We supply patrol and reception robots to security firms and building managers, who run them as part of their own guard service.
We need a new indoor security patrol robot with two screens and a turning camera head.

1. Quantity is 100 a year. It is a mid-priced product: cost matters, but so does a tidy look in a lobby.
2. One screen shows our 27 inch upright notices. The other is a 15.6 inch touch screen, with its picture between 0.9 and 1.3 m above the floor. Beside it go a face camera, a code reader and microphones.
3. Size at most 480 mm wide, 700 mm long and 1,600 mm high. Mass at most 70 kg.
4. It turns on the spot in a 900 mm corridor.
5. It travels at 1 m/s on level floors, climbs 1:12 ramps, and crosses 15 mm sills squarely. It stays put on a ramp without power.
6. It runs for 8 hours at a mean load of 125 W, then docks itself. Our dock has two sprung contacts 92 mm apart, 125 mm above the floor, and an infrared beacon.
7. A day, a night and a thermal camera turn 170 degrees each way at 60 degrees a second. The day and night cameras also tilt from 15 degrees down to 60 up, at 40 degrees a second, and keep their tilt without power.
8. From full speed it stops before a step down of 80 mm or more. It stops when its front or rear touches someone, and has a stop button.
9. It stands a sideways push of 120 N at 1.2 m.
10. It works on dry indoor floors, to IP20. A drink spilt on the touch screen must not get inside.
11. The battery and electronics can be changed without taking off the screens.

The designer's answer:

**1. What the brief comes to in forces**

I take 62 kg for the loads, although my own target is 55 kg, because the wheels and castors are set to carry 380 + 230 = 610 N.

- Ramp: 62 × 9.81 × 0.083 = 50 N.
- Stop from 1 m/s at 1.5 m/s²: 62 × 1.5 = 93 N over 1² / (2 × 1.5) = 0.33 m, or about 0.39 m with the reaction time.
- Side push: 120 × 1.2 = 144 N m. The weight balances that only at 144 / 608 = 0.237 m from the centre. The tyres would have to bear on the floor over a width of 474 mm, which leaves 3 mm a side for their rounded shoulders and the covers inside 480 mm. Even at 70 kg it takes 419 mm, with nothing in hand for the give of springs and castors. As drawn, the base is narrower than the screens and falls short on item 9: a push could topple it onto someone. Tyres and castors must move out by the 40 mm a side that 480 mm allows, with 8 kg of ballast low down. As a rigid body that bears 687 × 0.2075 / 1.2 = 119 N, and less with the give, so it still falls short.

**2. Turning in a corridor: drive wheels amidships**

Two driven wheels stand at mid-length, with a castor near each corner. The farthest corner is about 366 mm from the centre, so the robot turns in a 0.73 m circle. With the axle moved back to the rear castors, the front corner would swing at about 546 mm and need 1.09 m, which fails.

Each wheel is a bought 165 mm hub motor.
- Speed: 695 deg/s × 82.5 mm = 1 m/s.
- Rated 5 N m each gives 2 × 5 / 0.0825 = 121 N, against 50 N on the ramp.
- The spring-applied 4 N m brakes hold 97 N without power.

**3. Keeping tyres on the floor without a soft lean**

Rigid wheels between four castors would hang over any hollow. Each wheel carrier therefore slides on two 12 mm posts, 10 mm down and 15 mm up. Four springs of 74 N, with the weight of the wheels, put 380 N on the tyres. At a friction of 0.5 to 0.7 they grip with 190 to 266 N.

Springs alone would let a push tip the robot over its castors, which bear on the floor up to 155 mm out. A 12 mm sway bar ties both carriers together, so it leans on the tyres, which bear up to 167.5 mm out. As a rigid body that bears 608 × 0.1675 / 1.2 = 85 N. With the bar's give and the castors trailing, I estimate 73 to 82 N.

In a stop the castors hold 230 × 0.183 = 42 N m, with the weight over the axle, against 62 × 1.5 × 0.425 = 40 N m, with the centre of mass an estimated 0.425 m up. That is thin, so the spring brakes are timed to close after the driver's ramp. Resting on the castors, the ballast lifts their hold to (230 + 78) × 0.183 = 56 N m, against at most 70 × 1.5 × 0.425 = 45 N m. That stop takes 70 × 1.5 × 0.0825 / 2 = 4.3 N m a wheel, so the driver's limit of 4 N m must rise to 4.4.

**4. A skeleton inside, skins outside**

A load-bearing shell would have to be opened, and so weakened, for every repair. Instead a folded 3 mm steel pan, four pillars and a 5 mm aluminium plate make the base. Two 20 × 40 mm aluminium uprights and two cross members rise from it. A 120 N push from the front gives 120 × 0.79 = 95 N m at the lowest tray screws. Halved between uprights of about 4,100 mm³ there, it makes 12 MPa, against a yield strength of about 170 MPa for 6063-T6.

The battery, the heaviest single piece, lies low between the wheels: 25.6 V × 40 Ah / 125 W = 8.2 h.

**5. Two screens on one folded slab**

The notice screen leans back 9 degrees. Above a knee the touch screen leans 42 degrees, for a standing user's hand; its picture lies from 1,062 to 1,207 mm up. One flat face would make either the notices or the touching awkward. A folded 2 mm aluminium back plate carries both monitors by their standard holes, and a formed ABS bezel frames them. The slab hooks onto four pins, so nobody holds it while screwing.

**6. Seeing the floor, people and drops**

The lidar looks out at 257 mm through a 19 mm slot between base and body. A floor camera watches below that plane. Five range sensors look for drops; the front ones see the floor from about 430 mm ahead of the front castors, against the 390 mm stop, and trip at 70 mm.

Pressure-sensitive edges wrap both ends. At 400 mm wide they would leave 18 mm of the slab unguarded on each side; at 476 mm they reach 20 mm past it. At 0.2 m/s the robot would need 13 mm, plus 12 mm for the 0.06 s of reaction allowed in section 1: more than their 22 mm stroke. Its limit is therefore 0.1 m/s, which takes 3.3 + 6 = 9.3 mm. In a turn on the spot a corner, 366 mm from the centre, travels 366 / 155 = 2.4 times as far as the wheels, and 9.3 mm would become the whole 22 mm. In tight turns the wheels therefore run at 0.08 m/s, which takes 2.1 + 4.8 = 6.9 mm, and 6.9 × 2.4 = 17 mm at the corner. Faster travel is allowed only with 600 mm of clear floor ahead.

**7. A head that turns without winding its cables**

- **Pan.** A loop of cable would be twisted by 340 degrees at every full sweep. A slip ring under a hollow spindle avoids that. A 0.28 N m stepper drives through a 5:1 belt: 0.28 × 5 = 1.4 N m before losses, rated at 1.0. Allowing the head 0.03 kg m² and 5 rad/s², it needs 0.15 N m. A 50 N knock at the very top of the module puts 50 × 256.5 / 34 = 377 N on the upper 6805 bearing, against a static rating of about 2,600 N.
- **Tilt.** Without power, a belt drive would hold the cameras only by the stepper's small detent torque, so a nudge could move them. A single-start worm with a lead angle of 3.8 degrees locks itself, as that is less than the friction angle of 5.7 degrees at a friction of 0.1. It turns a 40-tooth wheel: at about 30 % efficiency a 0.07 N m stepper gives 0.07 × 40 × 0.3 = 0.84 N m, rated at 0.8. The pods, about 0.2 kg within 10 mm of the shaft, need 0.02 N m. The peak of 0.9 N m gives 0.9 / 0.016 = 56 N of thrust, which the worm's own two bearings take. Both camera pods are pinned to one shaft.
- The thermal camera sits in a module above, and only pans.

**8. Processes for 100 a year**

No piece repays an injection mould.
- Large skins: vacuum-formed ABS, with draft and generous radii, then routed.
- Plates, trays and panels: laser-cut and folded.
- Head shells, holders and guides: sintered PA12, which allows bosses and undercuts without tools.
- Spindle, shafts, bearing seats, worm: turned. Wheel carriers and tilt fork: milled. Worm wheel: hobbed bronze.
- Bought: hub motors, castors, battery, monitors, computers, wheel driver, sensors, steppers, bearings, slip ring.

**9. Cables**

Supply leads rise beside one upright and signal leads beside the other, through printed hoops. Five leads pass up the 18 mm spindle to a junction board under the hood, so the slip ring unplugs at both ends.

**10. Order of assembly**

1. Fit safety edges, sway bar, battery tray, castors and pillars to the pan.
2. Slide in the wheel carriers; add springs and posts.
3. Build lidar, driver, uprights and cross members on the top plate, and press it down onto the springs.
4. Add gussets, battery and base covers.
5. Bolt on the tray of boards and computers.
6. Build the head and neck on a bench; bolt them to the uprights.
7. Hang the slab, then fit rear shell and door.

For service, the door exposes the tray's boards and computers. The sensor board and wheel driver, on the top plate, need the rear shell off. With both base covers off, the battery strap unscrews and the pack slides out to the rear.

**11. Check against the brief**

| Item | Verdict |
|---|---|
| 1 Quantity, cost | processes suit 100 a year; not costed |
| 2 Screens | met; touch picture at 1,062 to 1,207 mm, with the face camera, code reader and microphones in a strip just below it |
| 3 Size | met: 476 × 608 × 1,425 mm, and 480 mm wide with the wider stance |
| 3 Mass | about 62 kg, 70 with the ballast, which must give up what the wider base, wheel arches and longer edges weigh; to be weighed |
| 4 Turning | met, 0.73 m circle, also with the wider stance |
| 5 Speed, ramp, holding | met by calculation |
| 5 Sill | to be tested: the tyres need 9 of their 10 N m peak, and a friction of 0.7 from a standstill; with the ballast a pair of castors takes about 170 × 308 / 230 = 228 N to climb, against a grip of 190 to 266 N. With less friction than 0.7 it could stick, so the tyres need a compound that reaches this, or wheels and castors must be larger |
| 6 Running time, dock | 8.2 h from a new, full pack, which leaves little for ageing: at 80 % of its capacity it gives 6.6 h, so the pack must grow to 50 Ah, its extra weight counting as ballast; contacts at 92 and 125 mm; running time and docking to be tested |
| 7 Cameras | ranges, speeds and the tilt's hold met by calculation; at 60 degrees up the face's edge may cut into the picture, to be tested |
| 8 Drops, touch, stop button | 430 against 390 mm, and 17 against 22 mm at the corners in a turn; to be tested. The stop button is on the back, 1,125 mm up. **Missed** along the flanks, which have no edge |
| 9 Side push | **missed**: 73 to 82 N estimated, against 120; the wider stance and ballast bear less than 119 N, so may the base exceed 480 mm? |
| 10 IP20 | **missed** from below: the 12.5 mm ball passes up between tyre and pan, through 111 − 82.5 = 28.5 mm, and between cover and pan at the base's four corners, through about 19 mm, so the wheels need closed arches and the pan fuller corners; then to be tested with the ball and the test finger |
| 10 Spilt drink | to be tested: a drink would run in through the 1 mm gaps round both screens' glasses and the sensor strip, and the 0.3 mm gaps round the strip's ports, so sealant fills them all. The microphones have waterproof membranes, which may dull them |
| 11 Service | to be tried: the wheel driver's screws lie above the battery, which has to come out first |

One more hazard: the flanks swing outward in a turn, and no contact sensor guards them. The safety edges must run back along them, on mounts that have still to be worked out. There the castors, once moved out, swivel to 165 + 63 = 228 mm from the middle and leave the edge 12 mm of depth, so turns must be slowed further to suit its shorter stroke. Until the edges run on, their blunt ends stand 238 − 194 = 44 mm out from the base's flanks. Even in straight travel they can catch a foot beside the robot, and may not sense it.

The model below doesn't have the wider stance, the ballast, the larger pack, the wheel arches, the pan's fuller corners or the edges along the flanks yet, and all of them hold up its release.

design.py (build123d, millimetres) builds the pieces and their assembly, and ends with product, the parts list, where each made piece names the folder of its shop programs. Its other words: bodies: what moves as one, the first standing still; joins: how the copies of a body hold; joints: a tree, each at 0 in the pose drawn; stops: copies that meet at the end of a range; loops: pins that close a linkage; couples: gears, screws, belts and cables; rolls: how it runs on the floor; springs: their two ends; cables: drawn only; order: each copy with the way it comes from, and how far; show: about six seconds of the product at work; along: threaded on before the wire is fixed; yearly: how many are made in a year; spec: the ratings, loads, sizes and flows of such a product; drives: what moves each axis. Part 1 of 5:

FILE: design.py
"""Twin-screen patrol and concierge robot: sprung two-wheel base, leaning display slab, pan and tilt head."""

import functools
import math
import re

from build123d import *


# ---------------------------------------------------------------- sizes

PITCH = {2: 0.4, 2.5: 0.45, 3: 0.5, 4: 0.7, 5: 0.8, 6: 1.0}  # ISO metric coarse
CLEAR = {2: 2.4, 2.5: 2.9, 3: 3.4, 4: 4.5, 5: 5.5, 6: 6.6}
CLINCH_HOLE, CLINCH_BODY, STANDOFF_HOLE = {4: 5.4, 5: 6.4}, {4: 7.9, 5: 8.7}, 4.2  # clinch nuts, M3 clinch standoff
PANEL_THREAD, PANEL_HOLE, PANEL_PITCH = 22, 22.5, 1.5  # 22 mm panel fittings
DRAFT, LEAD_IN, BREAK, BOARD_T, SOCKET_H = 3, 0.5, 0.3, 1.6, 5
LOOSE_FIT = 0.4  # on the diameter of a laser-cut or printed hole
WASHER, STUD_D = (6.4, 12, 1.6), 4  # ISO 7089 M6, M4 flush clinch stud
SMALL_PLUG = (7, 3.5, 4)  # 1.25 mm board plug, which passes every lead's hole

# Base covers
BASE_W, BASE_L, HEM_Z, BASE_TOP, BASE_WALL, END_DRAFT = 388, 564, 34, 248, 3.6, 10
BASE_R, BASE_EDGE, SEAM = 45, 10, 1
UPSTAND_X, UPSTAND_Y, UPSTAND_TOP, UPSTAND_R, UPSTAND_FOOT, UPSTAND_DRAFT = 148, (-172, 231), 265, 24, 2.5, 5
DECK_CUT_R, DECK_NOSE_L, DECK_NOSE_SCREWS, SEAL_T = 4, 15, 30, 1.5
SONAR_X, SONAR_Z, SONAR_D, SONAR_L = 75, 224, 32, 24
DOCK_Z, DOCK_BLOCK, DOCK_STRIP, DOCK_X, DOCK_PITCH, DOCK_STUD, DOCK_EYE_Z = 125, (190, 44, 8), (72, 24, 1.5), 46, 56, 20, 185
EDGE_W, EDGE_Z, EDGE_R = 476, 19, 50  # 20 past the slab on each side
EDGE_LEAD, EDGE_SCREW_X, EDGE_SCREW_Z, EDGE_TAP = 24, (-90, 0, 90), 28, 8  # the safety edge leads the slab's foot

# Chassis
PAN_T, PAN_W, WELL_Z, RISER_Y, DECK_Z, LIP_GAP = 3, 256, 28, 105, 93, 2
WING_X, WING_Y, TAB_Y, TAB_TOP, COVER_SCREW_Y, COVER_SCREW_Z = 177, (111, 240), (111, 215), 126, ((-205, 119), (145, 205)), 116
PLATE_Z, PLATE_T, PLATE_W, PLATE_Y, PLATE_R = 205, 5, 344, (-208, 222), 40
PILLAR_X, PILLAR_Y, PILLAR_D, END_TAP = 164, 126, 16, 14
BATTERY, BATTERY_PLUG, VOLTS = (152, 340, 98), (60, 160), 25.6
BED_T, BED_Y, BED_LIP, BED_STUDS, BED_STUD = 2, (-205, 258), 15, (60, 130), 12
STRAP_W, STRAP_T, STRAP_FOOT, STRAP_SCREWS, STRAP_EAR, STRAP_EAR_H = 90, 2, 202, (36, 190), (-122, -38), 30
KEY_WAY, PAD, PAD_RIM, PAD_GAP = 12, (80, 20, 3), 4, 2
LIDAR_Y, LIDAR_W, LIDAR_BASE, LIDAR_D, LIDAR_H, LIDAR_HOLES = -178, 50, 38, 44, 70, 40
LIDAR_SCAN, LIDAR_WINDOW = 47, 14  # it scans at 257, through the middle of the 19 mm slot between base and slab
MOTOR_GROMMET_X, BATTERY_LEAD_Y, GROMMET_HOLE, GROMMET_BORE, GROMMET_LIP = 83, 200, 28, 20, 1.5

# Drop sensors range the floor 430 to 490 ahead of the front castors and 120 outside the tyres; a stop from 1 m/s takes 390
DROP_STEP, BEAM_SLOT = 70, (26, 12)  # a floor 70 lower stops the robot; the crest of a 1:12 ramp or a 15 mm sill reads as 45 at most
DROP, DROP_EARS, DROP_TILT, DROP_SPLAY, DROP_SEAT = (20, 12, 12), 28, 45, 30, 20
DROP_X, DROP_V, DROP_REAR_Z, HOLDER_W, HOLDER_Y, HOLDER_SCREW_Y = 100, 13, 165, 36, (2, 26), 21

# The floor camera looks 15 to 75 degrees down: it sees what lies under the lidar's plane, from the safety edge to 950 ahead of it, and wider than the slab
FLOOR_CAMERA, FLOOR_CAMERA_X, FLOOR_CAMERA_DOWN, FLOOR_CAMERA_SCREWS = (40, 12, 10), 45, 45, 26
CRADLE, CRADLE_SEAT, CRADLE_VIEW, CRADLE_SCREWS = (66, 18, 24), (-1, 12), (52, 4), (20, 14)

# Wheels, suspension and castors
WHEEL_D, WHEEL_W, RIM_D, TRACK, AXLE_D, AXLE_FLAT, AXLE_BORE = 165, 45, 130, 310, 16, 6.5, 9
BRAKE_D, BRAKE_Z, BRAKE_DISC, BRAKE_GAP = 80, (-13, 7), (72, -10, -7), 0.2
POST_X, POST_Y, POST_D, POST_HEAD, POST_PLAY, POST_SPIGOT, SPIGOT_SHORT, POST_TAP = 113, 55, 12, 18, 0.2, 9, 0.5, 17
CARRIER, CARRIER_R, CARRIER_Z, BUSH_D, BUSH_L, BUSH_PRESS = (30, 140, 42), 4, 46, 16, 54, 0.05
CAP, CAP_HOLES, CAP_TAP = (30, 40, 10), (8, 13), 13
BUFFER_T, BUFFER_BORE, DROOP, BUMP = 5, 11.4, 10, 15
SPRING_D, SPRING_WIRE, SPRING_COILS, SPRING_FREE = 25, 2.5, 18, 155
SWAY_D, SWAY_R, SWAY_ARM, SWAY_Z, SWAY_W, SWAY_L = 12, 20, 75, 60, 155, 243
SWAY_SLOT, SWAY_ROLLER = (16, 20, 24), (12.1, 15.9, 22)
SWAY_SEAT, SWAY_SEAT_X, SWAY_CAP_H, SWAY_SCREW_Y, SWAY_PLAY, SWAY_WASHER = (18, 40), 48, 15, 13, 0.25, (5.3, 10, 1)  # ISO 7089 M5
CASTOR_X, CASTOR_Y, CASTOR_D, CASTOR_TRAIL, CASTOR_W, CASTOR_WEB = 125, 205, 75, 22, 44, 12
CASTOR_PLATE, CASTOR_HOLES, CASTOR_RACE, CASTOR_PIN = (74, 58, 3), (30, 22), (44, 8), 8

# Frame
BAR_W, BAR_D, BAR_R, BAR_WALL, PORT_Y, PORT_BOSS = 20, 40, 3, 6, 13, 10
UPRIGHT_X, UPRIGHT_Y, UPRIGHT_TOP, CROSS_Z = 145, 108, 1165, (450, 1030)
GUSSET_T, GUSSET_L, GUSSET_H, GUSSET_FOOT, GUSSET_SCREW_Z = 3, 136, 150, 33, (240, 345)
TRAY_T, TRAY_Z, TRAY_LIP, TRAY_SCREW_Z, TRAY_WINDOW = 2, (390, 1100), 26, (410, 640, 870, 1080), (210, 50, 945)
HOOP, HOOP_WALL, HOOP_FOOT, HOOP_MOUTH, HOOP_SCREWS, HOOP_X, HOOP_Z = (36, 12, 78), 3, 11, 5, 20, 118, (556, 800, 985)
POWER_BOARD, HEAD_BOARD, SENSOR_BOARD, BOARD_RIM = (190, 130), (130, 80), (150, 70), 5
POWER_PROPS = [(20, -25), (-62, -14)]  # beside the fuses
POWER_Z, HEAD_BOARD_Z, SENSOR_Y, TRAY_STANDOFF, PLATE_STANDOFF = 480, 1030, -95, 8, 12
DRIVER, DRIVER_Y = (97, 150, 31), 45
NAVIGATOR, NAVIGATOR_Z = (150, 110, 45), 620
ROUTER, ROUTER_Z = (130, 90, 28), 737
COMPUTER, COMPUTER_Z = (160, 100, 32), 850
UNIT_RIM, UNIT_TAP, UNIT_SOCKET_Z, UNIT_FLANGE, UNIT_SCREW_OUT = 12, 6, 16, (18, 2), 11

# Display slab: the lower face leans back by LEAN, the console by KNEE more
LEAN, KNEE, KNEE_R = 9, 33, 70
FOOT_Y, FOOT_Z, LOWER, UPPER, SLAB_W = -280, 270, 700, 364, 436
SLAB_CORNER, SLAB_EDGE, BEZEL_WALL = 28, 12, 3.2
SLAB_T, BACK_T, FOOT_DEPTH, FOOT_V = 46, 2, 15, 7  # the rim is cut back under the foot, for the lidar and the drop sensors
WINDOW_W, WINDOW_R, WINDOW_GAP, GLASS_T, PANEL_T = 384, 6, 1, 3, 8
PORTRAIT_V, PORTRAIT_H, PORTRAIT_PANEL = 344, 634, (336, 598)  # 27 inch
TOUCH_V, TOUCH_H, TOUCH_PANEL = 233, 219, (344, 194)  # 15.6 inch
STRIP_V, STRIP_H = 73, 56
FACE_CAMERA_X, FACE_LENSES, READER_X, READER_WINDOW = -123, [(-19, 15), (0, 7), (19, 15)], 133, (50, 26)
MICROPHONE_X, MICROPHONE_PORT, MICROPHONE_HOLE = (-66, -44, 44, 66), 5, 3
DISPLAY_T, PORTRAIT_VESA, TOUCH_VESA = 30, 200, 100  # VESA 200 with M6, VESA 100 with M4
FACE_CAMERA, MICROPHONES, READER, MODULE_DEPTH, MODULE_SCREW_X = (66, 26), (150, 22), (66, 40), 30, 15
BOSS_X, BOSS_D, BOSS_LOWER, BOSS_UPPER, BOSS_PILOT = 199, 10, (45, 344, 645), (50, 335), (2.8, 14)
BACK_WINDOWS, TOUCH_PORT, LEAD_HOLE = [(344, 150, 130), (130, 220, 140), (565, 220, 140)], (70, 50), 14

# Body behind the slab
BODY_Z, DECK_TOP, REAR_Y, SHELL_WALL, SHELL_R, SHELL_EDGE = 268, 1223, 238, 3.2, 25, 14
SIDE_T, SIDE_PLAY, SIDE_LIP, SIDE_SCREW_Z, SHELL_SCREW_Z = 2, 0.3, 26, (300, 560, 850, 1120), (440, 750, 1050)
SOLE_Z, SOLE_T, SOLE_LAP, SOLE_PLAY, SOLE_TOE_X, SOLE_TOE_Y = 267, 1.5, 10, 2, 198, (-263, -231)  # the body's floor
SOLE_LIP, SOLE_LIP_Y, SOLE_SCREW_Y, SOLE_SCREW_Z = 22, (-225, -20), (-200, -45), 280
HANG_PIN, HANG_SEAT, HANG_Z, HANG_DROP, HANG_MOUTH = (6, 10), 5.98, (380, 1085), 8, 18
LIP_SCREW_X, LIP_LOWER, LIP_UPPER = 141, (60, 344, 630), (135, 320)
LIP_RUNS, LIP_RELIEF = ((10, LOWER - 40), (110, UPPER + 12)), 2
SPEAKER_AT, SPEAKER, SPEAKER_SCREWS, GRILLE_PITCH, GRILLE_HOLE = (-10, 800), (56, 116, 30), 50, 7, 3.5
DOOR, DOOR_Z, DOORWAY, DOOR_SCREWS, NUT_STRIP = (248, 706, 1.5), 736, (210, 672, 12), (115, 220), (16, 680, 3)
FAN, FAN_T, FAN_HOLES, FAN_Z = 80, 25, 71.5, (775, 870)  # 80 mm fan
VENT_W, VENT_PITCH, VENT_L, VENT_Z, VENT_ROWS = 4, 9, 56, 510, 12
STOP_Z, DOUBLER, KEY_AT, INLET_AT, ANTENNA, ANTENNA_AT = 1125, (80, 2.5), (-45, 345), (45, 345), (20, 80, 2), (85, 1125)

# Pan unit
PAN_Y, PAN_RANGE, HEAD_Z = 168, 170, 1239
HEAD_PLATE_T, HEAD_PLATE_W, HEAD_PLATE_REAR = 5, 190, 228
PAN_BEARING, PAN_RING, BEARING_SPAN = (25, 37, 7), 28.8, 34  # 6805
SEAT_FLANGE, SEAT_BARREL, SEAT_PILOT, SEAT_LIP, SEAT_CIRCLE, COLLAR_CIRCLE = (94, 5), 52, 44, (34, 2), 80, 44.5
SPINDLE_BORE, SPINDLE_NECK, SPINDLE_FLANGE, SPINDLE_PILOT, SPINDLE_FLAT = 18, 28, (50, 6), (22, 4), 11.8
PILOT_PLAY, PILOT_DEPTH, GRUB_FLAT = 0.05, 2.5, 6
NUT_D, NUT_H, NUT_PITCH, THREAD_L, RELIEF = 38, 9, 1.5, 9, (22.6, 3.15)  # KMK5, M25 x 1.5
BELT_PITCH, BELT_TEETH, BELT_W, BELT_T, PAN_TEETH, PINION_TEETH = 2, 150, 6, 0.8, 100, 20  # GT2
PULLEY_NOSE, PULLEY_W, PULLEY_HUB, PULLEY_GRUB_Z, VANE_CIRCLE = 3, 10, (38, 12), -20, 50
VANE_T, VANE_D, VANE_W, VANE_R = 3, 86, 5, 52
PAN_PIN, PAN_PIN_SEAT, PAN_PIN_R = (8, 22), 7.97, 48
PAN_MOTOR = (42, 34, 31, 3, 24)  # NEMA 17: width, length, hole square, thread, shaft
MOTOR_PILOT, MOTOR_SHAFT, MOTOR_FLAT, BELT_FITTING, BELT_TAKE_UP = 22, 5, 2, 9, 2
PAN_SWITCH, PAN_SWITCH_Y, PAN_SWITCH_EARS = (12, 15, 21), -52, 22
COLLAR_D, COLLAR_WALL, COLLAR_BRIM, COLLAR_GAP = 60, 3, (76, 72), 1.5
RING, RING_FLANGE, RING_CIRCLE, RING_ROTOR, RING_Z = (22, 42), (44, 2.5), 35, (10, 14), -41  # 22 mm capsule slip ring
BRACKET_T, BRACKET_X, BRACKET_HOLE, BRACKET_SCREWS, NECK_BUSH_T, NECK_SQUEEZE = 2, (-24, 57, 82), 14, (71, 12), 5, 0.4

# Head
HEAD_W, HEAD_H, HEAD_R, HEAD_RIM, HEAD_WALL = 262, 90, 72, 5.5, 2.5
FACE_Y, SPLIT_Y, FACE_EDGE, HEAD_REAR, HEAD_EDGE = -21, 10, 30, 80, 43  # depths
EYE_X, EYE_Z, EYE_D, EYE_Y, EYE_T, LENS_D, LAMP_D, LAMP_PITCH = 50, 40, 59.5, -22, 2, 16, 6, 24
SOCKET_LIP = 0.5  # radius of the face's edge round each pod
STALK, STALK_TOP, STALK_Y, STALK_H, STALK_SCREW_X = (56, 26), (50, 24), 24, 12, 17
STALK_PAD = (90, 32, 3)
MODULE, MODULE_EDGES, MODULE_FACE, MODULE_LENSES = (160, 84, 62), (10, 22), (136, 60, 2), [(-38, 20), (0, 9), (38, 20)]
THERMAL, THERMAL_SCREW_X = (108, 34, 36), 30
JUNCTION_BOARD, JUNCTION_Y, JUNCTION_PITCH, JUNCTION_ROW, JUNCTION_STANDOFF = (84, 26), 62, 13, 6, 6
GUIDE_Y, GUIDE_H, GUIDE_R, GUIDE_WALL, GUIDE_SPIGOT = (-10, 12), 12, 10, 1.2, 5

# Tilt unit
TILT_DOWN, TILT_UP, OVERTRAVEL, FLOOR_T = 15, 60, 3, 2
POD_R, POD_IN, POD_MOUTH, POD_HUB, POD_GAP, POD_POLE = 37, 19, 52, (20, 33), 0.8, 12
POD_VANE, STOP_R, STOP_D, STOP_SEAT, WAVE_D, WAVE_GAP = (27, 40, 1.5, 5), 16, 3, 2.98, 16, 0.7
CAMERA, CAMERA_Y, CAMERA_SCREW_Z = 32, (-10, 16), 11
HOUSING_W, HOUSING_GAP, HOUSING_Y, HOUSING_BASE, HOUSING_HEEL, HOUSING_HOLES, HOUSING_TAP = 33, 21, (-15, 22), 8, 40, (13.5, 11), 7
TILT_BEARING, TILT_FLANGE, TILT_RING, TILT_SEAT = (12, 21, 5), (23, 1.1), 14.6, 20.98  # F6801
SHAFT_L, SHAFT_FLAT, POD_PIN_X, POD_PIN, POD_PIN_SPRING = 66, 5, 28, (3, 18), 0.05  # ISO 8752
GEAR_MODULE, GEAR_TEETH, GEAR_W, GEAR_HUB, BACKLASH = 0.8, 40, 8, (20, 6), 0.12
WORM_D, WORM_THREAD, WORM_NECK, WORM_NECK_D, WORM_STEP, WORM_BORE_L = 12, 14, 3.15, 9.6, 0.5, 19
WORM_CHAMFER = 1.9  # at 45 degrees to below the root, so that neither end of the thread is a feather
NOSE_BEARING, NOSE_FLANGE, NOSE_RING, NOSE_SEAT = (4, 9, 4), (10.3, 1), 5.6, 8.99  # F684
TAIL_BEARING, TAIL_RING, TAIL_SHIM = (8, 16, 5), 10.6, (13, 0.5)  # 688
CAGE_D, CAGE_BORE, CAGE_FLANGE, CAGE_FLAT, CAGE_NOSE = 20, 15, (39, 3), 6, 2
TILT_MOTOR = (28, 32, 23, 2.5, 20)  # NEMA 11
MOTOR_PLATE_T, MOTOR_PLATE_W, MOTOR_PLATE_Z, MOTOR_PLATE_SCREW_Z, ARCH = 2, 38, (12, 78), 35, (18, 27)
TILT_SWITCH, TILT_SWITCH_Y, TILT_SWITCH_EARS = (10, 6, 13), 25.5, 17
FACE_BOSSES, SHELL_BOSSES, HEAD_BOSS, HEAD_PILOT = [(100, -15)], [(123, 24), (60, 72)], (9, 12), (2.3, 10)


def sin(a):
    return math.sin(math.radians(a))


def cos(a):
    return math.cos(math.radians(a))


def tan(a):
    return math.tan(math.radians(a))


WELL_TOP, DECK_UP, PLATE_TOP, AXLE_Z = WELL_Z + PAN_T, DECK_Z + PAN_T, PLATE_Z + PLATE_T, WHEEL_D / 2
CARRIER_TOP = CARRIER_Z + CARRIER[2]
BED_TOP, BUSH_TOP = DECK_UP + BED_T, CARRIER_Z + BUSH_L
POST_L, POST_JOURNAL = PLATE_Z - WELL_TOP, BUSH_TOP + BUMP + BUFFER_T - WELL_TOP
POST_ENDS = (SPIGOT_SHORT - PAN_T, POST_L + PLATE_T - SPIGOT_SHORT)
PILLAR_L, SPRING_L, STRAP_Z = PLATE_Z - DECK_UP, PLATE_Z - CARRIER_TOP, BED_TOP + BATTERY[2] + PAD_GAP
UPRIGHT_L, CROSS_L = UPRIGHT_TOP - PLATE_TOP, 2 * UPRIGHT_X - BAR_W
FRAME_X, FRAME_Y = UPRIGHT_X + BAR_W / 2, UPRIGHT_Y + BAR_D / 2
SIDE_X, LIP_IN = FRAME_X + SIDE_PLAY, BASE_WALL + LIP_GAP
BODY_X, BACK_DEPTH = SIDE_X + SIDE_T, SLAB_T - BACK_T
COVER_SEAM_Y, SWAY_SEAT_H = FRAME_Y + SEAM / 2, SWAY_Z - WELL_TOP
SEAT_H = BEARING_SPAN + PAN_BEARING[2]  # the pan unit's z = 0 is the underside of the head plate
SPINDLE_TOP = HEAD_Z - UPRIGHT_TOP
BELT_Z = -PULLEY_NOSE - PULLEY_W / 2
PULLEY_END = -PULLEY_NOSE - PULLEY_W - PULLEY_HUB[1]
SPINDLE_END = PULLEY_END - THREAD_L - 1
PAN_PITCH_R, PINION_PITCH_R = (n * BELT_PITCH / 2 / math.pi for n in (PAN_TEETH, PINION_TEETH))
BELT_SLACK = BELT_TEETH * BELT_PITCH - math.pi * (PAN_PITCH_R + PINION_PITCH_R)
BELT_SPAN = round((BELT_SLACK + math.sqrt(BELT_SLACK**2 - 8 * (PAN_PITCH_R - PINION_PITCH_R) ** 2)) / 4, 1)
WORM_LEAD = math.pi * GEAR_MODULE
WORM_ANGLE = math.degrees(math.atan(GEAR_MODULE / WORM_D))
GEAR_R = GEAR_MODULE * GEAR_TEETH / 2 / cos(WORM_ANGLE)
WORM_Z = EYE_Z + (GEAR_MODULE * GEAR_TEETH + WORM_D) / 2
WORM_TIP, WORM_ROOT = WORM_D / 2 + GEAR_MODULE, WORM_D / 2 - 1.25 * GEAR_MODULE
NOSE_Z, WORM_END = -WORM_THREAD / 2 - WORM_STEP, HOUSING_Y[1] - TAIL_SHIM[1]  # along the worm, from the mesh
WORM_START, TAIL_Z = NOSE_Z - NOSE_BEARING[2], WORM_END - TAIL_BEARING[2]
WORM_HUB = (WORM_THREAD / 2 + WORM_NECK, TAIL_Z - WORM_STEP)
BEARING_OUT = HOUSING_W / 2 + TILT_FLANGE[1]

# ---------------------------------------------------------------- frames and hole patterns

UP, DOWN, FRONT, REAR, LEFT, RIGHT = (0, 0, 1), (0, 0, -1), (0, -1, 0), (0, 1, 0), (1, 0, 0), (-1, 0, 0)
BOTH = (1, -1)
ON_BASE = (Align.CENTER, Align.CENTER, Align.MIN)
BELOW = (Align.CENTER, Align.CENTER, Align.MAX)


def facing(way, *points):
    """Places on a face, each with its z axis pointing out of the work."""
    return [Plane(p, z_dir=way).location for p in points]


def four(x, y, z=0):
    return [(a * x, b * y, z) for a in BOTH for b in BOTH]


def circle_of(d, angles, z):
    return [(d / 2 * cos(a), d / 2 * sin(a), z) for a in angles]


def raised(places, height):
    return [p * Pos(0, 0, height) for p in places]


def behind(places, depth):
    """The same places seen from the far side, depth further in."""
    return [p * Pos(0, 0, -depth) * Rot(180, 0, 0) for p in places]


def within(frames, places):
    return [f * p for f in (frames if isinstance(frames, list) else [frames]) for p in places]


def base_side(z, inset=0):
    """Half of the base's width at a height, so far inside its skin."""
    return BASE_W / 2 - (z - HEM_Z) * tan(DRAFT) - inset / cos(DRAFT)


def base_end(z, inset=0):
    """Half of its length."""
    return BASE_L / 2 - (z - HEM_Z) * tan(END_DRAFT) - inset / cos(END_DRAFT)


def on_base_end(way, x, z):
    return Plane((x, way * base_end(z), z), x_dir=(-way, 0, 0), z_dir=(0, way * cos(END_DRAFT), sin(END_DRAFT))).location


def on_back(x, z, y=REAR_Y):
    return Plane((x, y, z), x_dir=RIGHT, z_dir=REAR).location


def shell_half(y, inset=0):
    return BODY_X - (y - FRAME_Y) * tan(DRAFT) - inset / cos(DRAFT)


def slab_point(v, depth):
    """A point of the console, v above the knee and depth behind the face, in the lower face's frame."""
    return LOWER + v * cos(KNEE) - depth * sin(KNEE), -v * sin(KNEE) - depth * cos(KNEE)


def slab_line(depth, start, end):
    return [(start, -depth), (LOWER - depth * tan(KNEE / 2), -depth), slab_point(end, depth)]


SIDES = [Rot(0, 0, 0), Rot(0, 0, 180)]  # left, right
ON_LOWER = Pos(0, FOOT_Y, FOOT_Z) * Rot(90 - LEAN, 0, 0)
AT_KNEE = Pos(0, LOWER, 0) * Rot(-KNEE, 0, 0)
ON_UPPER = ON_LOWER * AT_KNEE
ON_PORTRAIT, ON_TOUCH, ON_STRIP = Pos(0, PORTRAIT_V, 0), AT_KNEE * Pos(0, TOUCH_V, 0), AT_KNEE * Pos(0, STRIP_V, 0)
ON_TRAY = on_back(0, 0, FRAME_Y)
ON_DOOR, ON_DOCK, ON_DOCK_EYE = on_back(0, DOOR_Z), on_base_end(1, 0, DOCK_Z), on_base_end(1, 0, DOCK_EYE_Z)
ON_PAN, ON_HEAD = Pos(0, PAN_Y, UPRIGHT_TOP), Pos(0, PAN_Y, HEAD_Z)
ON_TILT = ON_HEAD * Pos(0, 0, EYE_Z)
ON_PODS = [ON_TILT * Rot(0, turn, 0) * Pos(EYE_X, 0, 0) for turn in (0, 180)]
ON_MODULE = ON_HEAD * Pos(0, STALK_Y, HEAD_H + STALK_H + MODULE[1] / 2) * Rot(90, 0, 0)
ON_PAN_MOTOR = ON_PAN * Pos(-BELT_SPAN, 0, HEAD_PLATE_T) * Rot(180, 0, 0)
ON_WORM = ON_HEAD * Pos(0, 0, WORM_Z) * Rot(-90, 0, 0)
ON_TILT_MOTOR = ON_WORM * Pos(0, 0, HOUSING_Y[1] + MOTOR_PLATE_T) * Rot(180, 0, 0)
ON_GEAR = ON_TILT * Rot(0, 90, 0) * Rot(0, 0, 90)
ON_CARRIERS = within(SIDES, [Pos(POST_X, 0, CARRIER_Z)])
ON_WHEELS = within(SIDES, [Pos(TRACK / 2, 0, AXLE_Z) * Rot(0, 90, 0)])
ON_POSTS = within(SIDES, [Pos(POST_X, s * POST_Y, 0) for s in BOTH])
ON_SWAY_BAR = Pos(0, SWAY_ARM, SWAY_Z)
ON_SWAY_SEATS = [ON_SWAY_BAR * Pos(s * SWAY_SEAT_X, 0, 0) for s in BOTH]
ON_SWAY_ENDS = within(SIDES, facing(RIGHT, (SWAY_L / 2, 0, SWAY_Z)))
ON_CASTORS = [Pos(p) for p in four(CASTOR_X, CASTOR_Y, DECK_Z)]
CASTOR_AXLE = Pos(0, CASTOR_TRAIL, CASTOR_D / 2 - DECK_Z) * Rot(0, 90, 0)
ON_UPRIGHTS = [Pos(s * UPRIGHT_X, UPRIGHT_Y, PLATE_TOP) * side for s, side in zip(BOTH, SIDES)]
ON_CROSSES = [Plane((-CROSS_L / 2, UPRIGHT_Y, z), x_dir=REAR, z_dir=LEFT).location for z in CROSS_Z]
FRONT_HOLDERS = [Pos(s * DROP_X, DROP_V, -SLAB_T) * Rot(0, 180, 0) * Rot(0, 0, -s * DROP_SPLAY) for s in (1, 0, -1)]
REAR_WINDOWS = [on_base_end(1, s * DROP_X, DROP_REAR_Z) for s in BOTH]
REAR_HOLDERS = [at * Pos(0, 0, -BASE_WALL) * Rot(0, 180, 0) * Rot(0, 0, s * DROP_SPLAY) for s, at in zip(BOTH, REAR_WINDOWS)]
ON_HOLDERS, ON_DROP_SEAT = within(ON_LOWER, FRONT_HOLDERS) + REAR_HOLDERS, Rot(-DROP_TILT, 0, 0) * Pos(0, 0, DROP_SEAT)
ON_DROPS = within(ON_HOLDERS, [ON_DROP_SEAT])
# Ranges to level floor: 578, 489 and 578 in front, 362 behind; the sensor board stops the robot beyond 719, 608, 719 and 508
DROP_RANGES, DROP_LIMITS = ([round((at.position.Z + step) / Plane(at).z_dir.Z) for at in ON_DROPS] for step in (0, DROP_STEP))
ON_CRADLE, ON_CRADLE_SEAT = Pos(FLOOR_CAMERA_X, FOOT_V, -BACK_DEPTH), Pos(0, *CRADLE_SEAT) * Rot(FLOOR_CAMERA_DOWN + LEAN, 0, 0)
ON_FLOOR_CAMERA = ON_LOWER * ON_CRADLE * ON_CRADLE_SEAT
ON_GROMMETS = [Pos(s * x, y, PLATE_Z) for x, y in ((BATTERY_PLUG[0], BATTERY_LEAD_Y), (MOTOR_GROMMET_X, DRIVER_Y)) for s in BOTH]
PAD_IN = PAD_RIM + PAD[1] / 2
ON_PADS = [*[Pos(0, s * (BATTERY[1] / 2 - PAD_IN), STRAP_Z) for s in BOTH],
           *[Plane((0, s * (BATTERY[1] / 2 + PAD_GAP), STRAP_Z - PAD_GAP - PAD_IN), x_dir=LEFT, z_dir=(0, s, 0)).location for s in BOTH],
           *[Plane((s * (BATTERY[0] / 2 + PAD_GAP), sum(STRAP_EAR) / 2, STRAP_Z - PAD_GAP - PAD_IN), x_dir=REAR, z_dir=(s, 0, 0)).location for s in BOTH]]
ON_HOOPS = [ON_TRAY * Pos(s * HOOP_X, z, TRAY_T) for s in BOTH for z in HOOP_Z]
ON_SONARS = [on_base_end(way, s * SONAR_X, SONAR_Z) for way in (-1, 1) for s in BOTH]
ON_SPEAKERS = [Plane((s * SIDE_X, *SPEAKER_AT), x_dir=(0, s, 0), z_dir=(s, 0, 0)).location for s in BOTH]
ON_FANS = [on_back(0, z) for z in FAN_Z]
ON_ANTENNAS = behind([on_back(s * ANTENNA_AT[0], ANTENNA_AT[1]) for s in BOTH], SHELL_WALL)
ON_STOP, ON_KEY, ON_INLET = on_back(0, STOP_Z), on_back(*KEY_AT), on_back(*INLET_AT)
ON_LIDAR, ON_DRIVER = Pos(0, LIDAR_Y, PLATE_TOP), Pos(0, DRIVER_Y, PLATE_TOP)
ON_DECK_NOSE = ON_LIDAR * Pos(0, (LIDAR_W + SEAM + DECK_NOSE_L) / 2, 0)
ON_SENSOR_BOARD = Pos(0, SENSOR_Y, PLATE_Z + PLATE_STANDOFF)
ON_POWER_BOARD, ON_HEAD_BOARD = (ON_TRAY * Pos(0, z, TRAY_STANDOFF) for z in (POWER_Z, HEAD_BOARD_Z))
ON_NAVIGATOR, ON_ROUTER, ON_COMPUTER = (ON_TRAY * Pos(0, z, TRAY_T) for z in (NAVIGATOR_Z, ROUTER_Z, COMPUTER_Z))
ON_PAN_SWITCH = Pos(0, PAN_SWITCH_Y, 0) * Rot(0, 180, 0)
ON_RING = ON_PAN * Pos(0, 0, RING_Z)
ON_JUNCTION = Pos(0, JUNCTION_Y, JUNCTION_STANDOFF)
ON_TILT_SWITCH = Pos(POD_VANE[0], TILT_SWITCH_Y, FLOOR_T)


def board_holes(size, props=()):
    return facing(UP, *four(size[0] / 2 - BOARD_RIM, size[1] / 2 - BOARD_RIM, BOARD_T), *[(x, y, BOARD_T) for x, y in props])


def unit_holes(size):
    return facing(DOWN, *four(size[0] / 2 - UNIT_RIM, size[1] / 2 - UNIT_RIM))


def flange_holes(size):
    return facing(UP, *four(size[0] / 2 + UNIT_SCREW_OUT, size[1] / 2 - UNIT_RIM, UNIT_FLANGE[1]))


def motor_holes(motor):
    return facing(UP, *four(motor[2] / 2, motor[2] / 2))


def vesa_holes(pitch):
    return facing(DOWN, *four(pitch / 2, pitch / 2, -BACK_DEPTH))


def module_holes():
    return facing(DOWN, *[(s * MODULE_SCREW_X, 0, -MODULE_DEPTH) for s in BOTH])


def ear_holes(pitch, z):
    return facing(UP, *[(s * pitch / 2, 0, z) for s in BOTH])


CASTOR_SCREWS = facing(DOWN, *four(*CASTOR_HOLES))
POST_FEET = within(ON_POSTS, facing(DOWN, (0, 0, WELL_Z)))
PILLAR_FEET = facing(DOWN, *four(PILLAR_X, PILLAR_Y, DECK_Z))
STRAP_HOLES = facing(UP, *four(*STRAP_SCREWS, DECK_UP))
BED_HOLES = facing(UP, *four(*BED_STUDS, DECK_UP))
HOLDER_HOLES = facing(DOWN, *[(s * DROP_EARS / 2, HOLDER_SCREW_Y, 0) for s in BOTH])
FRONT_HOLDER_HOLES, REAR_HOLDER_HOLES = within(FRONT_HOLDERS, raised(HOLDER_HOLES, BACK_T)), within(REAR_HOLDERS, raised(HOLDER_HOLES, BASE_WALL))
EDGE_HOLES = behind([on_base_end(-1, x, EDGE_SCREW_Z) for x in EDGE_SCREW_X], LIP_IN)
EDGE_SCREWS = within(SIDES, raised(EDGE_HOLES, PAN_T))
COVER_HOLES = [Plane((s * base_side(COVER_SCREW_Z), y, COVER_SCREW_Z), z_dir=(s * cos(DRAFT), 0, sin(DRAFT))).location for row in COVER_SCREW_Y for s in BOTH for y in row]
SWAY_HOLES = facing(UP, *[(0, s * SWAY_SCREW_Y, 0) for s in BOTH])
SWAY_FEET = within(ON_SWAY_SEATS, raised(SWAY_HOLES, -SWAY_SEAT_H))
DECK_NOSE_HOLES = behind(ear_holes(DECK_NOSE_SCREWS, 0), 0)
SOLE_HOLES = [hole for s in BOTH for hole in facing((s, 0, 0), *[(s * SIDE_X, y, SOLE_SCREW_Z) for y in SOLE_SCREW_Y])]
CRADLE_HOLES = facing(DOWN, *[(s * CRADLE_SCREWS[0], CRADLE_SCREWS[1], 0) for s in BOTH])
FLOOR_CAMERA_HOLES = behind(ear_holes(FLOOR_CAMERA_SCREWS, 0), FLOOR_CAMERA[2])
DOCK_HOLES = facing(UP, *[(s * DOCK_X + t * DOCK_PITCH / 2, 0, 0) for s in BOTH for t in BOTH])
CAP_SCREWS = facing(UP, *four(*CAP_HOLES, CARRIER[2]))
PORTS = [(0, s * PORT_Y) for s in BOTH]
LIDAR_SCREWS = facing(DOWN, *four(LIDAR_HOLES / 2, LIDAR_HOLES / 2))
POST_TOPS = facing(UP, *four(POST_X, POST_Y, PLATE_TOP))
PILLAR_TOPS = facing(UP, *four(PILLAR_X, PILLAR_Y, PLATE_TOP))
GUSSET_FEET = facing(UP, *[(POST_X - UPRIGHT_X, s * (UPRIGHT_Y - POST_Y), 0) for s in BOTH])
GUSSET_HEELS = facing(UP, *[(s * POST_X, 2 * UPRIGHT_Y - POST_Y, PLATE_TOP) for s in BOTH])
BAR_FEET = facing(DOWN, *[(*p, 0) for p in PORTS])
UPRIGHT_HEADS = facing(UP, *[(*p, UPRIGHT_L) for p in PORTS])
GUSSET_HOLES = facing(RIGHT, *[(-BAR_W / 2, 0, z - PLATE_TOP) for z in GUSSET_SCREW_Z])
CROSS_HOLES = facing(LEFT, *[(BAR_W / 2, 0, z + s * PORT_Y - PLATE_TOP) for z in CROSS_Z for s in BOTH])
SIDE_HOLES = facing(LEFT, *[(BAR_W / 2, 0, z - PLATE_TOP) for z in SIDE_SCREW_Z])
HANG_HOLES = facing(LEFT, *[(BAR_W / 2, 0, z - PLATE_TOP) for z in HANG_Z])
TRAY_HOLES = [h for s in BOTH for h in facing((0, s, 0), *[(0, s * BAR_D / 2, z - PLATE_TOP) for z in TRAY_SCREW_Z])]  # front and rear, so that one upright serves both sides
TRAY_SCREWS = facing(UP, *[(s * UPRIGHT_X, z, TRAY_T) for s in BOTH for z in TRAY_SCREW_Z])
SHELL_SCREW_Y = FRAME_Y + TRAY_LIP - 9
SHELL_HOLES = [Plane((s * shell_half(SHELL_SCREW_Y), SHELL_SCREW_Y, z), z_dir=(s * cos(DRAFT), sin(DRAFT), 0)).location for s in BOTH for z in SHELL_SCREW_Z]
TRAY_UNIT_HOLES = [*within(ON_NAVIGATOR, flange_holes(NAVIGATOR)), *within(ON_ROUTER, flange_holes(ROUTER)), *within(ON_COMPUTER, flange_holes(COMPUTER))]
HOOP_HOLES = facing(DOWN, *[(s * HOOP_SCREWS / 2, 0, 0) for s in BOTH])
TRAY_BOARD_HOLES = [*within(ON_POWER_BOARD, board_holes(POWER_BOARD, POWER_PROPS)), *within(ON_HEAD_BOARD, board_holes(HEAD_BOARD))]
PLATE_BOARD_HOLES = within(ON_SENSOR_BOARD, board_holes(SENSOR_BOARD))
BOSS_HOLES = [f * p for f, rows in ((Pos(), BOSS_LOWER), (AT_KNEE, BOSS_UPPER)) for p in facing(DOWN, *[(s * BOSS_X, v, -SLAB_T) for s in BOTH for v in rows])]
LIP_HOLES = [f * p for s in BOTH for f, rows in ((Pos(), LIP_LOWER), (AT_KNEE, LIP_UPPER)) for p in facing(DOWN, *[(s * LIP_SCREW_X, v, -SLAB_T) for v in rows])]
STRIP_MODULES = [(Pos(FACE_CAMERA_X, 0, 0), FACE_CAMERA), (Pos(), MICROPHONES), (Pos(READER_X, 0, 0), READER)]
STRIP_HOLES = [at * hole for at, _ in STRIP_MODULES for hole in module_holes()]
SPEAKER_HOLES = facing(UP, *[(0, s * SPEAKER_SCREWS, 0) for s in BOTH])
GRILLE_HOLES = [Pos(i * GRILLE_PITCH, j * GRILLE_PITCH, SIDE_T) for i in range(-2, 3) for j in range(-5, 6) if abs(i) + abs(j) < 7]
NUT_STRIP_HOLES = facing(UP, *[(0, k * DOOR_SCREWS[1], 0) for k in (-1.5, -0.5, 0.5, 1.5)])
DOOR_HOLES = within([Pos(s * DOOR_SCREWS[0], 0, 0) for s in BOTH], NUT_STRIP_HOLES)
FAN_SCREWS = facing(UP, *four(FAN_HOLES / 2, FAN_HOLES / 2))
HEAD_PLATE_HOLES = within(ON_PAN.inverse(), raised(within(ON_UPRIGHTS, UPRIGHT_HEADS), HEAD_PLATE_T))
SEAT_HOLES = facing(UP, *circle_of(SEAT_CIRCLE, (45, 135, 225, 315), HEAD_PLATE_T))
COLLAR_HOLES = facing(UP, *circle_of(COLLAR_CIRCLE, (90, 210, 330), SEAT_H))
VANE_HOLES = facing(DOWN, *circle_of(VANE_CIRCLE, (0, 180), -PULLEY_NOSE - PULLEY_W))
PAN_SWITCH_HOLES = within(ON_PAN_SWITCH, ear_holes(PAN_SWITCH_EARS, 0))
PAN_STOP_HOLE = facing(DOWN, (0, PAN_PIN_R, 0))
BRACKET_HOLES = facing(DOWN, *[(BRACKET_SCREWS[0], s * BRACKET_SCREWS[1], 0) for s in BOTH])
RING_HOLES = facing(DOWN, *circle_of(RING_CIRCLE, (0, 120, 240), 0))
PULLEY_GRUB = facing(REAR, (0, PULLEY_HUB[0] / 2, PULLEY_GRUB_Z))
PINION_GRUB = facing(LEFT, (8, 0, HEAD_PLATE_T + PULLEY_NOSE + PULLEY_W + 3))
HOUSING_FEET = facing(DOWN, *four(*HOUSING_HOLES, FLOOR_T))
HOUSING_BACK = facing(REAR, *[(s * HOUSING_HOLES[0], HOUSING_Y[1], MOTOR_PLATE_SCREW_Z) for s in BOTH])
TILT_STOP_HOLE = facing(LEFT, (HOUSING_W / 2, 0, EYE_Z - STOP_R))
TILT_SWITCH_HOLES = within(ON_TILT_SWITCH, ear_holes(TILT_SWITCH_EARS, 0))
GEAR_GRUB = facing(LEFT, (GEAR_HUB[0] / 2, 0, (GEAR_W + GEAR_HUB[1]) / 2))
WORM_GRUB = facing(REAR, (0, WORM_TIP, sum(WORM_HUB) / 2))
CAGE_HOLES = facing(DOWN, *four(TILT_MOTOR[2] / 2, TILT_MOTOR[2] / 2, HOUSING_Y[1] - CAGE_FLANGE[1]))
SHAFT_PIN_HOLES = facing(LEFT, *[(TILT_BEARING[0] / 2, 0, s * POD_PIN_X) for s in BOTH])
POD_BORE, POD_PIN_HOLE = facing(RIGHT, (BEARING_OUT + WAVE_GAP - EYE_X, 0, 0)), facing(FRONT, (POD_PIN_X - EYE_X, -POD_HUB[0] / 2, 0))
JUNCTION_HOLES = within(ON_JUNCTION, board_holes(JUNCTION_BOARD))
JUNCTION_FEET = behind(JUNCTION_HOLES, BOARD_T + JUNCTION_STANDOFF)
CAMERA_HOLES = facing(REAR, *[(0, CAMERA_Y[1], s * CAMERA_SCREW_Z) for s in BOTH])
FACE_HOLES, HEAD_SHELL_HOLES = (facing(DOWN, *[(s * x, y, FLOOR_T) for x, y in bosses for s in BOTH]) for bosses in (FACE_BOSSES, SHELL_BOSSES))
STALK_HOLES = facing(DOWN, *[(s * STALK_SCREW_X, STALK_Y, HEAD_H - HEAD_WALL - STALK_PAD[2]) for s in BOTH])
THERMAL_BACK = MODULE[2] / 2 - MODULE_FACE[2] - 6 - THERMAL[2]
THERMAL_HOLES = facing(DOWN, *[(s * THERMAL_SCREW_X, 0, THERMAL_BACK) for s in BOTH])

# Keyed sockets of the boards (x, y) and of the bought units
RISERS = ("navigator", "router", "computer", "portrait", "touch", "head", "fan 1", "fan 2")
POWER_PLUGS = {"battery": (-62, -50), "drives": (-28, -50), "dock": (12, -55), "inlet": (33, -56), "key": (50, -55), "sensors": (70, -55), "stop": (60, 4), "left brake": (85, -20), "right brake": (85, -36),
               "release": (85, -48), **{name: (-85, 49 - 14 * k) for k, name in enumerate(RISERS)}}
HEAD_PLUGS = {"power": (-55, -20), "bus": (55, -20), "pan motor": (42, 33), "pan home": (18, 33), "tilt home": (-18, 33), "tilt motor": (-42, 33)}
SENSOR_PLUGS = {name: (57 - 19 * k, y) for y, row in ((-29, ("sonar 1", "edge 1", "drop 1", "drop 2", "drop 3", "edge 2", "sonar 2")), (29, ("sonar 3", "drop 4", "power", "bus", "dock", "drop 5", "sonar 4")))
                for k, name in enumerate(row)}
JUNCTION_PLUGS = {name: (2 - k) * JUNCTION_PITCH for k, name in enumerate(("camera 1", "tilt home", "tilt motor", "thermal", "camera 2"))}


def side_sockets(size, way, names, pitch=18):
    """A row of sockets in the middle of one side of a unit."""
    along = Vector(abs(way[1]), abs(way[0]), 0)
    middle = Vector(way[0] * size[0] / 2, way[1] * size[1] / 2, UNIT_SOCKET_Z)
    return {name: Plane(middle + along * pitch * (k - (len(names) - 1) / 2), x_dir=along, z_dir=way).location for k, name in enumerate(names)}


DRIVER_SOCKETS = {**side_sockets(DRIVER, LEFT, ["left"]), **side_sockets(DRIVER, RIGHT, ["right"]), **side_sockets(DRIVER, REAR, ["bus", "release", "stop", "power"])}
NAVIGATOR_SOCKETS = {**side_sockets(NAVIGATOR, RIGHT, ["floor camera", "power"]), **side_sockets(NAVIGATOR, LEFT, ["lidar", "driver", "sensors", "battery", "head", "net"], 16)}
ROUTER_SOCKETS = {**side_sockets(ROUTER, RIGHT, ["power", "antenna 1", "antenna 2"]), **side_sockets(ROUTER, LEFT, ["navigator", "thermal", "camera 1", "camera 2", "computer"], 16)}
COMPUTER_SOCKETS = {**side_sockets(COMPUTER, RIGHT, ["power"]), **side_sockets(COMPUTER, LEFT, ["net"]),
                    **side_sockets(COMPUTER, REAR, ["speaker 1", "reader", "portrait", "microphones", "touch data", "touch", "face", "speaker 2"])}
DISPLAY_SOCKETS = {name: Pos(s * 18, 0, -BACK_DEPTH) * Rot(180, 0, 0) for name, s in (("power", 1), ("video", -1))}
TOUCH_SOCKETS = {**DISPLAY_SOCKETS, "data": Pos(0, 0, -BACK_DEPTH) * Rot(180, 0, 0)}
BATTERY_SOCKETS = {name: on_back(s * BATTERY_PLUG[0], BATTERY_PLUG[1], BATTERY[1] / 2) for name, s in (("power", 1), ("bus", -1))}
LIDAR_SOCKET = Plane((-LIDAR_W / 2, 0, 14), x_dir=REAR, z_dir=RIGHT).location
FLOOR_CAMERA_SOCKET = Plane((FLOOR_CAMERA[0] / 2, 0, -FLOOR_CAMERA[2] / 2), x_dir=REAR, z_dir=LEFT).location

# ---------------------------------------------------------------- features


def bore(places, d, depth):
    with Locations(*places):
        Cylinder(d / 2, depth, align=BELOW, mode=Mode.SUBTRACT)


def pierce(places, d, depth):
    """A hole that also starts clear of the face."""
    bore(raised(places, 1), d, depth + 2)


def tap(places, d, depth):
    """A blind thread, and its drill three pitches deeper."""
    bore(places, d, depth)
    bore(places, d - PITCH[d], depth + 3 * PITCH[d])


def lead_in(places, d):
    with Locations(*places):
        Cone(d / 2 - BREAK, d / 2 + BREAK, 2 * BREAK, align=BELOW, mode=Mode.SUBTRACT)


def boss(places, d, height):
    with Locations(*places):
        Cylinder(d / 2, height, align=ON_BASE)


def block(x, y, z, mode=Mode.ADD):
    with Locations(((x[0] + x[1]) / 2, (y[0] + y[1]) / 2, (z[0] + z[1]) / 2)):
        Box(abs(x[1] - x[0]), abs(y[1] - y[0]), abs(z[1] - z[0]), mode=mode)


def about(size, middle=0):
    return middle - size / 2, middle + size / 2


def sockets(places):
    """Shrouded sockets, each with its key."""
    with Locations(*places):
        Box(14, 12, SOCKET_H, align=ON_BASE)
        Box(11, 9, SOCKET_H, align=ON_BASE, mode=Mode.SUBTRACT)
    with Locations(*[p * Pos(0, 5, 1) for p in places]):
        Box(3, 2, SOCKET_H, align=ON_BASE, mode=Mode.SUBTRACT)


def small_socket(place):
    """Sunk into a module, with its key."""
    with Locations(place):
        Box(*SMALL_PLUG, align=BELOW, mode=Mode.SUBTRACT)
    with Locations(place * Pos(0, SMALL_PLUG[1] / 2, 0)):
        Box(2, 1, SMALL_PLUG[2], align=BELOW, mode=Mode.SUBTRACT)


def rounded(w, h, r, plane=Plane.XY):
    with BuildSketch(plane) as outline:
        RectangleRounded(w, h, r)
    return outline.sketch


def stadium(w, h, plane=Plane.XY):
    with BuildSketch(plane) as outline:
        SlotOverall(w, h)
    return outline.sketch


def polygon(points, plane=Plane.XY):
    with BuildSketch(plane) as outline:
        with BuildLine():
            Polyline(*points, close=True)
        make_face()
    return outline.sketch


def bent(points, t, r, plane):
    """The section of a sheet t thick about a middle line, with bends of inside radius r."""
    points = [Vector(p) for p in points]
    ways = [(b - a).normalized() for a, b in zip(points, points[1:])]
    normals = [Vector(-w.Y, w.X) for w in ways]
    mitres = [normals[0], *((a + b) / (1 + a.dot(b)) for a, b in zip(normals, normals[1:])), normals[-1]]
    skins = {s: [p + m * s * t / 2 for p, m in zip(points, mitres)] for s in BOTH}
    with BuildSketch(plane) as section:
        with BuildLine():
            Polyline(*skins[1], *skins[-1][::-1], close=True)
        make_face()
        for k, (a, b) in enumerate(zip(ways, ways[1:]), 1):
            inside = 1 if a.cross(b).Z > 0 else -1
            for s, radius in ((-inside, r + t), (inside, r)):
                fillet(section.vertices().sort_by_distance(skins[s][k])[0], radius)
    return section.sketch


def lathe(points):
    """A turned section from (radius, z) points."""
    return polygon(points, Plane.XZ)


def sleeve(inside, outside, z0, z1, c=LEAD_IN):
    a, b = inside / 2, outside / 2
    return lathe([(a + c, z0), (b - c, z0), (b, z0 + c), (b, z1 - c), (b - c, z1), (a + c, z1), (a, z1 - c), (a, z0 + c)] if c else [(a, z0), (b, z0), (b, z1), (a, z1)])

# ---------------------------------------------------------------- base


def make_chassis_pan():
    """A well for the wheels' guide posts between two raised decks, which carry the castors and the battery; its lips carry the safety edges."""
    m = PAN_T / 2
    lip = [(base_end(z, LIP_IN + m), z) for z in (DECK_Z + m, EDGE_Z)]
    half = [(RISER_Y - m, WELL_Z + m), (RISER_Y - m, DECK_Z + m), *lip]
    tab = [(WING_X, DECK_Z + m), *((base_side(z, BASE_WALL + m), z) for z in (DECK_Z + m, TAB_TOP))]
    wing = [(PAN_W / 2, WING_Y[0]), (WING_X, WING_Y[0]), (WING_X, WING_Y[1]), (PAN_W / 2, lip[0][0] - 3 * PAN_T)]
    with BuildPart() as pan:
        extrude(bent([(-y, z) for y, z in half[::-1]] + half, PAN_T, PAN_T, Plane.YZ), PAN_W / 2, both=True)
        for a, b, _ in four(1, 1):
            extrude(polygon([(a * x, b * y) for x, y in wing], Plane.XY.offset(DECK_Z)), PAN_T, dir=UP)
            extrude(bent([(a * x, z) for x, z in tab], PAN_T, PAN_T, Plane.XZ.offset(-b * TAB_Y[0])), TAB_Y[1] - TAB_Y[0], dir=(0, b, 0))
        pierce(POST_FEET, POST_SPIGOT, PAN_T)
        pierce(PILLAR_FEET, CLEAR[6], PAN_T)
        pierce(within(ON_CASTORS, CASTOR_SCREWS), CLEAR[5], PAN_T)
        pierce(STRAP_HOLES + SWAY_FEET, CLINCH_HOLE[5], PAN_T)
        pierce(raised(COVER_HOLES, -BASE_WALL), CLINCH_HOLE[4], PAN_T)
        pierce(BED_HOLES + EDGE_SCREWS, CLEAR[4], PAN_T)
    return pan.part


def make_top_plate():
    """Closes the base, seats the springs and carries the frame; a key reaches the screws of the battery and of both axles through it."""
    with BuildPart() as plate:
        extrude(rounded(PLATE_W, PLATE_Y[1] - PLATE_Y[0], PLATE_R, Plane((0, sum(PLATE_Y) / 2, PLATE_Z))), PLATE_T)
        pierce(POST_TOPS, POST_SPIGOT, PLATE_T)
        pierce(PILLAR_TOPS + GUSSET_HEELS + behind(within(ON_UPRIGHTS, BAR_FEET), 0), CLEAR[6], PLATE_T)
        pierce(behind(within(ON_LIDAR, LIDAR_SCREWS) + within(ON_DECK_NOSE, DECK_NOSE_HOLES), 0), CLEAR[3], PLATE_T)
        pierce(behind(within(ON_DRIVER, unit_holes(DRIVER)), 0), CLEAR[4], PLATE_T)
        pierce(behind(PLATE_BOARD_HOLES, BOARD_T + PLATE_STANDOFF), STANDOFF_HOLE, PLATE_T)
        pierce(raised(ON_GROMMETS, PLATE_T), GROMMET_HOLE, PLATE_T)
        pierce(raised(STRAP_HOLES, PLATE_TOP - DECK_UP), KEY_WAY, PLATE_T)
        for s in BOTH:
            extrude(rounded(*CAP[:2], 5, Plane((s * POST_X, 0, PLATE_Z))), PLATE_T, mode=Mode.SUBTRACT)
    return plate.part


def make_guide_post():
    """The carrier slides on its greased thin end, and the spring stands round its thick one; its spigots stand in reamed holes, which keep the posts parallel."""
    r, head, spigot, (z0, z1), c = (POST_D - POST_PLAY) / 2, POST_HEAD / 2, (POST_SPIGOT - PILOT_PLAY) / 2, POST_ENDS, LEAD_IN
    with BuildPart() as post:
        revolve(lathe([(0, z0), (spigot - BREAK, z0), (spigot, z0 + BREAK), (spigot, 0), (r - BREAK, 0), (r, BREAK), (r, POST_JOURNAL), (head - c, POST_JOURNAL), (head, POST_JOURNAL + c),
                       (head, POST_L - c), (head - c, POST_L), (spigot, POST_L), (spigot, z1 - c), (spigot - c, z1), (0, z1)]))
        tap(facing(DOWN, (0, 0, z0)) + facing(UP, (0, 0, z1)), 6, POST_TAP)
    return post.part


def make_pillar():
    with BuildPart() as pillar:
        Cylinder(PILLAR_D / 2, PILLAR_L, align=ON_BASE)
        chamfer(pillar.edges().filter_by(GeomType.CIRCLE), LEAD_IN)
        tap(facing(DOWN, (0, 0, 0)) + facing(UP, (0, 0, PILLAR_L)), 6, END_TAP)
    return pillar.part


def roller_slot():
    return stadium(SWAY_SLOT[1], SWAY_SLOT[0], Plane((-CARRIER[0] / 2, 0, SWAY_Z - CARRIER_Z), x_dir=REAR, z_dir=RIGHT))


def make_wheel_carrier():
    """Holds the hub motor's axle in a round-bottomed seat between two bushes; the sway bar's roller runs in the greased slot of its inner face."""
    with BuildPart() as carrier:
        extrude(rounded(*CARRIER[:2], CARRIER_R), CARRIER[2])
        pierce(facing(UP, *[(0, s * POST_Y, CARRIER[2]) for s in BOTH]), BUSH_D, CARRIER[2])
        chamfer([e for e in carrier.edges().group_by(Axis.Z)[-1].filter_by(GeomType.CIRCLE) if e.is_closed], LEAD_IN)
        extrude(stadium(2 * AXLE_D, AXLE_D, Plane((0, 0, AXLE_Z - CARRIER_Z + AXLE_D / 2), x_dir=UP, z_dir=LEFT)), CARRIER[0], both=True, mode=Mode.SUBTRACT)
        tap(CAP_SCREWS, 5, CAP_TAP)
        extrude(roller_slot(), -SWAY_SLOT[2], mode=Mode.SUBTRACT)
        chamfer(carrier.faces().sort_by(Axis.X)[0].inner_wires()[0].edges(), LEAD_IN)
    return carrier.part


def make_axle_cap():
    """Bears on the axle's flat, 1 mm clear of the carrier."""
    with BuildPart() as cap:
        extrude(rounded(*CAP[:2], 3), CAP[2])
        pierce(facing(UP, *four(*CAP_HOLES, CAP[2])), CLEAR[5], CAP[2])
    return cap.part


def make_guide_bush():
    """It stands up inside the spring, and centres it."""
    with BuildPart() as bush:
        revolve(sleeve(POST_D, BUSH_D + BUSH_PRESS, 0, BUSH_L))
    return bush.part


def make_buffer():
    with BuildPart() as buffer:
        revolve(sleeve(BUFFER_BORE, POST_HEAD, 0, BUFFER_T, 0))
    return buffer.part


def make_wheel_spring():
    """74 N as fitted, 54 N at full droop and 103 N at full bump. The tyres carry 380 N and grip with 190 to 265; a pair of castors takes 170 to climb a 15 mm sill."""
    with BuildPart() as spring:
        revolve(sleeve(SPRING_D - 2 * SPRING_WIRE, SPRING_D, 0, SPRING_L, 0))  # the coil's envelope
    return spring.part


def make_sway_bar():
    """Lets both wheels rise and drop together, but resists a difference with 110 N/mm, so the robot leans on its tyres, which stand outside the castors.
    Sideways it then bears 73 to 82 N at 1.2 m, as the castors trail, or a tilt of 18 degrees."""
    half = [(SWAY_W / 2, 0), (SWAY_W / 2, -SWAY_ARM), (SWAY_L / 2, -SWAY_ARM)]
    with BuildPart() as bar:
        with BuildLine() as path:
            FilletPolyline(*[(-x, y) for x, y in half[::-1]], *half, radius=SWAY_R)
        with BuildSketch(Plane((-SWAY_L / 2, -SWAY_ARM, 0), z_dir=LEFT)):
            Circle(SWAY_D / 2)
        sweep(path=path.wire())
        chamfer(bar.faces().filter_by(GeomType.PLANE).edges(), LEAD_IN)
    return bar.part


def sway_bearing(height):
    with BuildPart() as half:
        extrude(rounded(*SWAY_SEAT, 3), height)
        pierce(facing(LEFT, (SWAY_SEAT[0] / 2, 0, 0)), SWAY_D + SWAY_PLAY, SWAY_SEAT[0])
        pierce(raised(SWAY_HOLES, max(height, 0)), CLEAR[5], abs(height))
    return half.part


def make_sway_seat():
    return sway_bearing(-SWAY_SEAT_H)


def make_sway_cap():
    return sway_bearing(SWAY_CAP_H)


def make_sway_roller():
    """Captive between the bar's bend and the floor of the carrier's slot."""
    with BuildPart() as roller:
        revolve(sleeve(*SWAY_ROLLER[:2], 0, SWAY_ROLLER[2]))
    return roller.part


def make_battery_tray():
    """Bridges the well and guides the battery from the rear lip to its place; its studs are flush."""
    m = BED_T / 2
    half = [(BATTERY[0] / 2 + PAD_GAP + m, DECK_UP + z) for z in (m, BED_LIP)]
    with BuildPart() as tray:
        extrude(bent([(-x, z) for x, z in half[::-1]] + half, BED_T, BED_T, Plane.XZ.offset(-BED_Y[0])), BED_Y[1] - BED_Y[0], dir=REAR)
        pierce(raised(STRAP_HOLES, BED_T), CLEAR[5], BED_T)
        pierce(raised(BED_HOLES, BED_T), STUD_D, BED_T)
    return tray.part
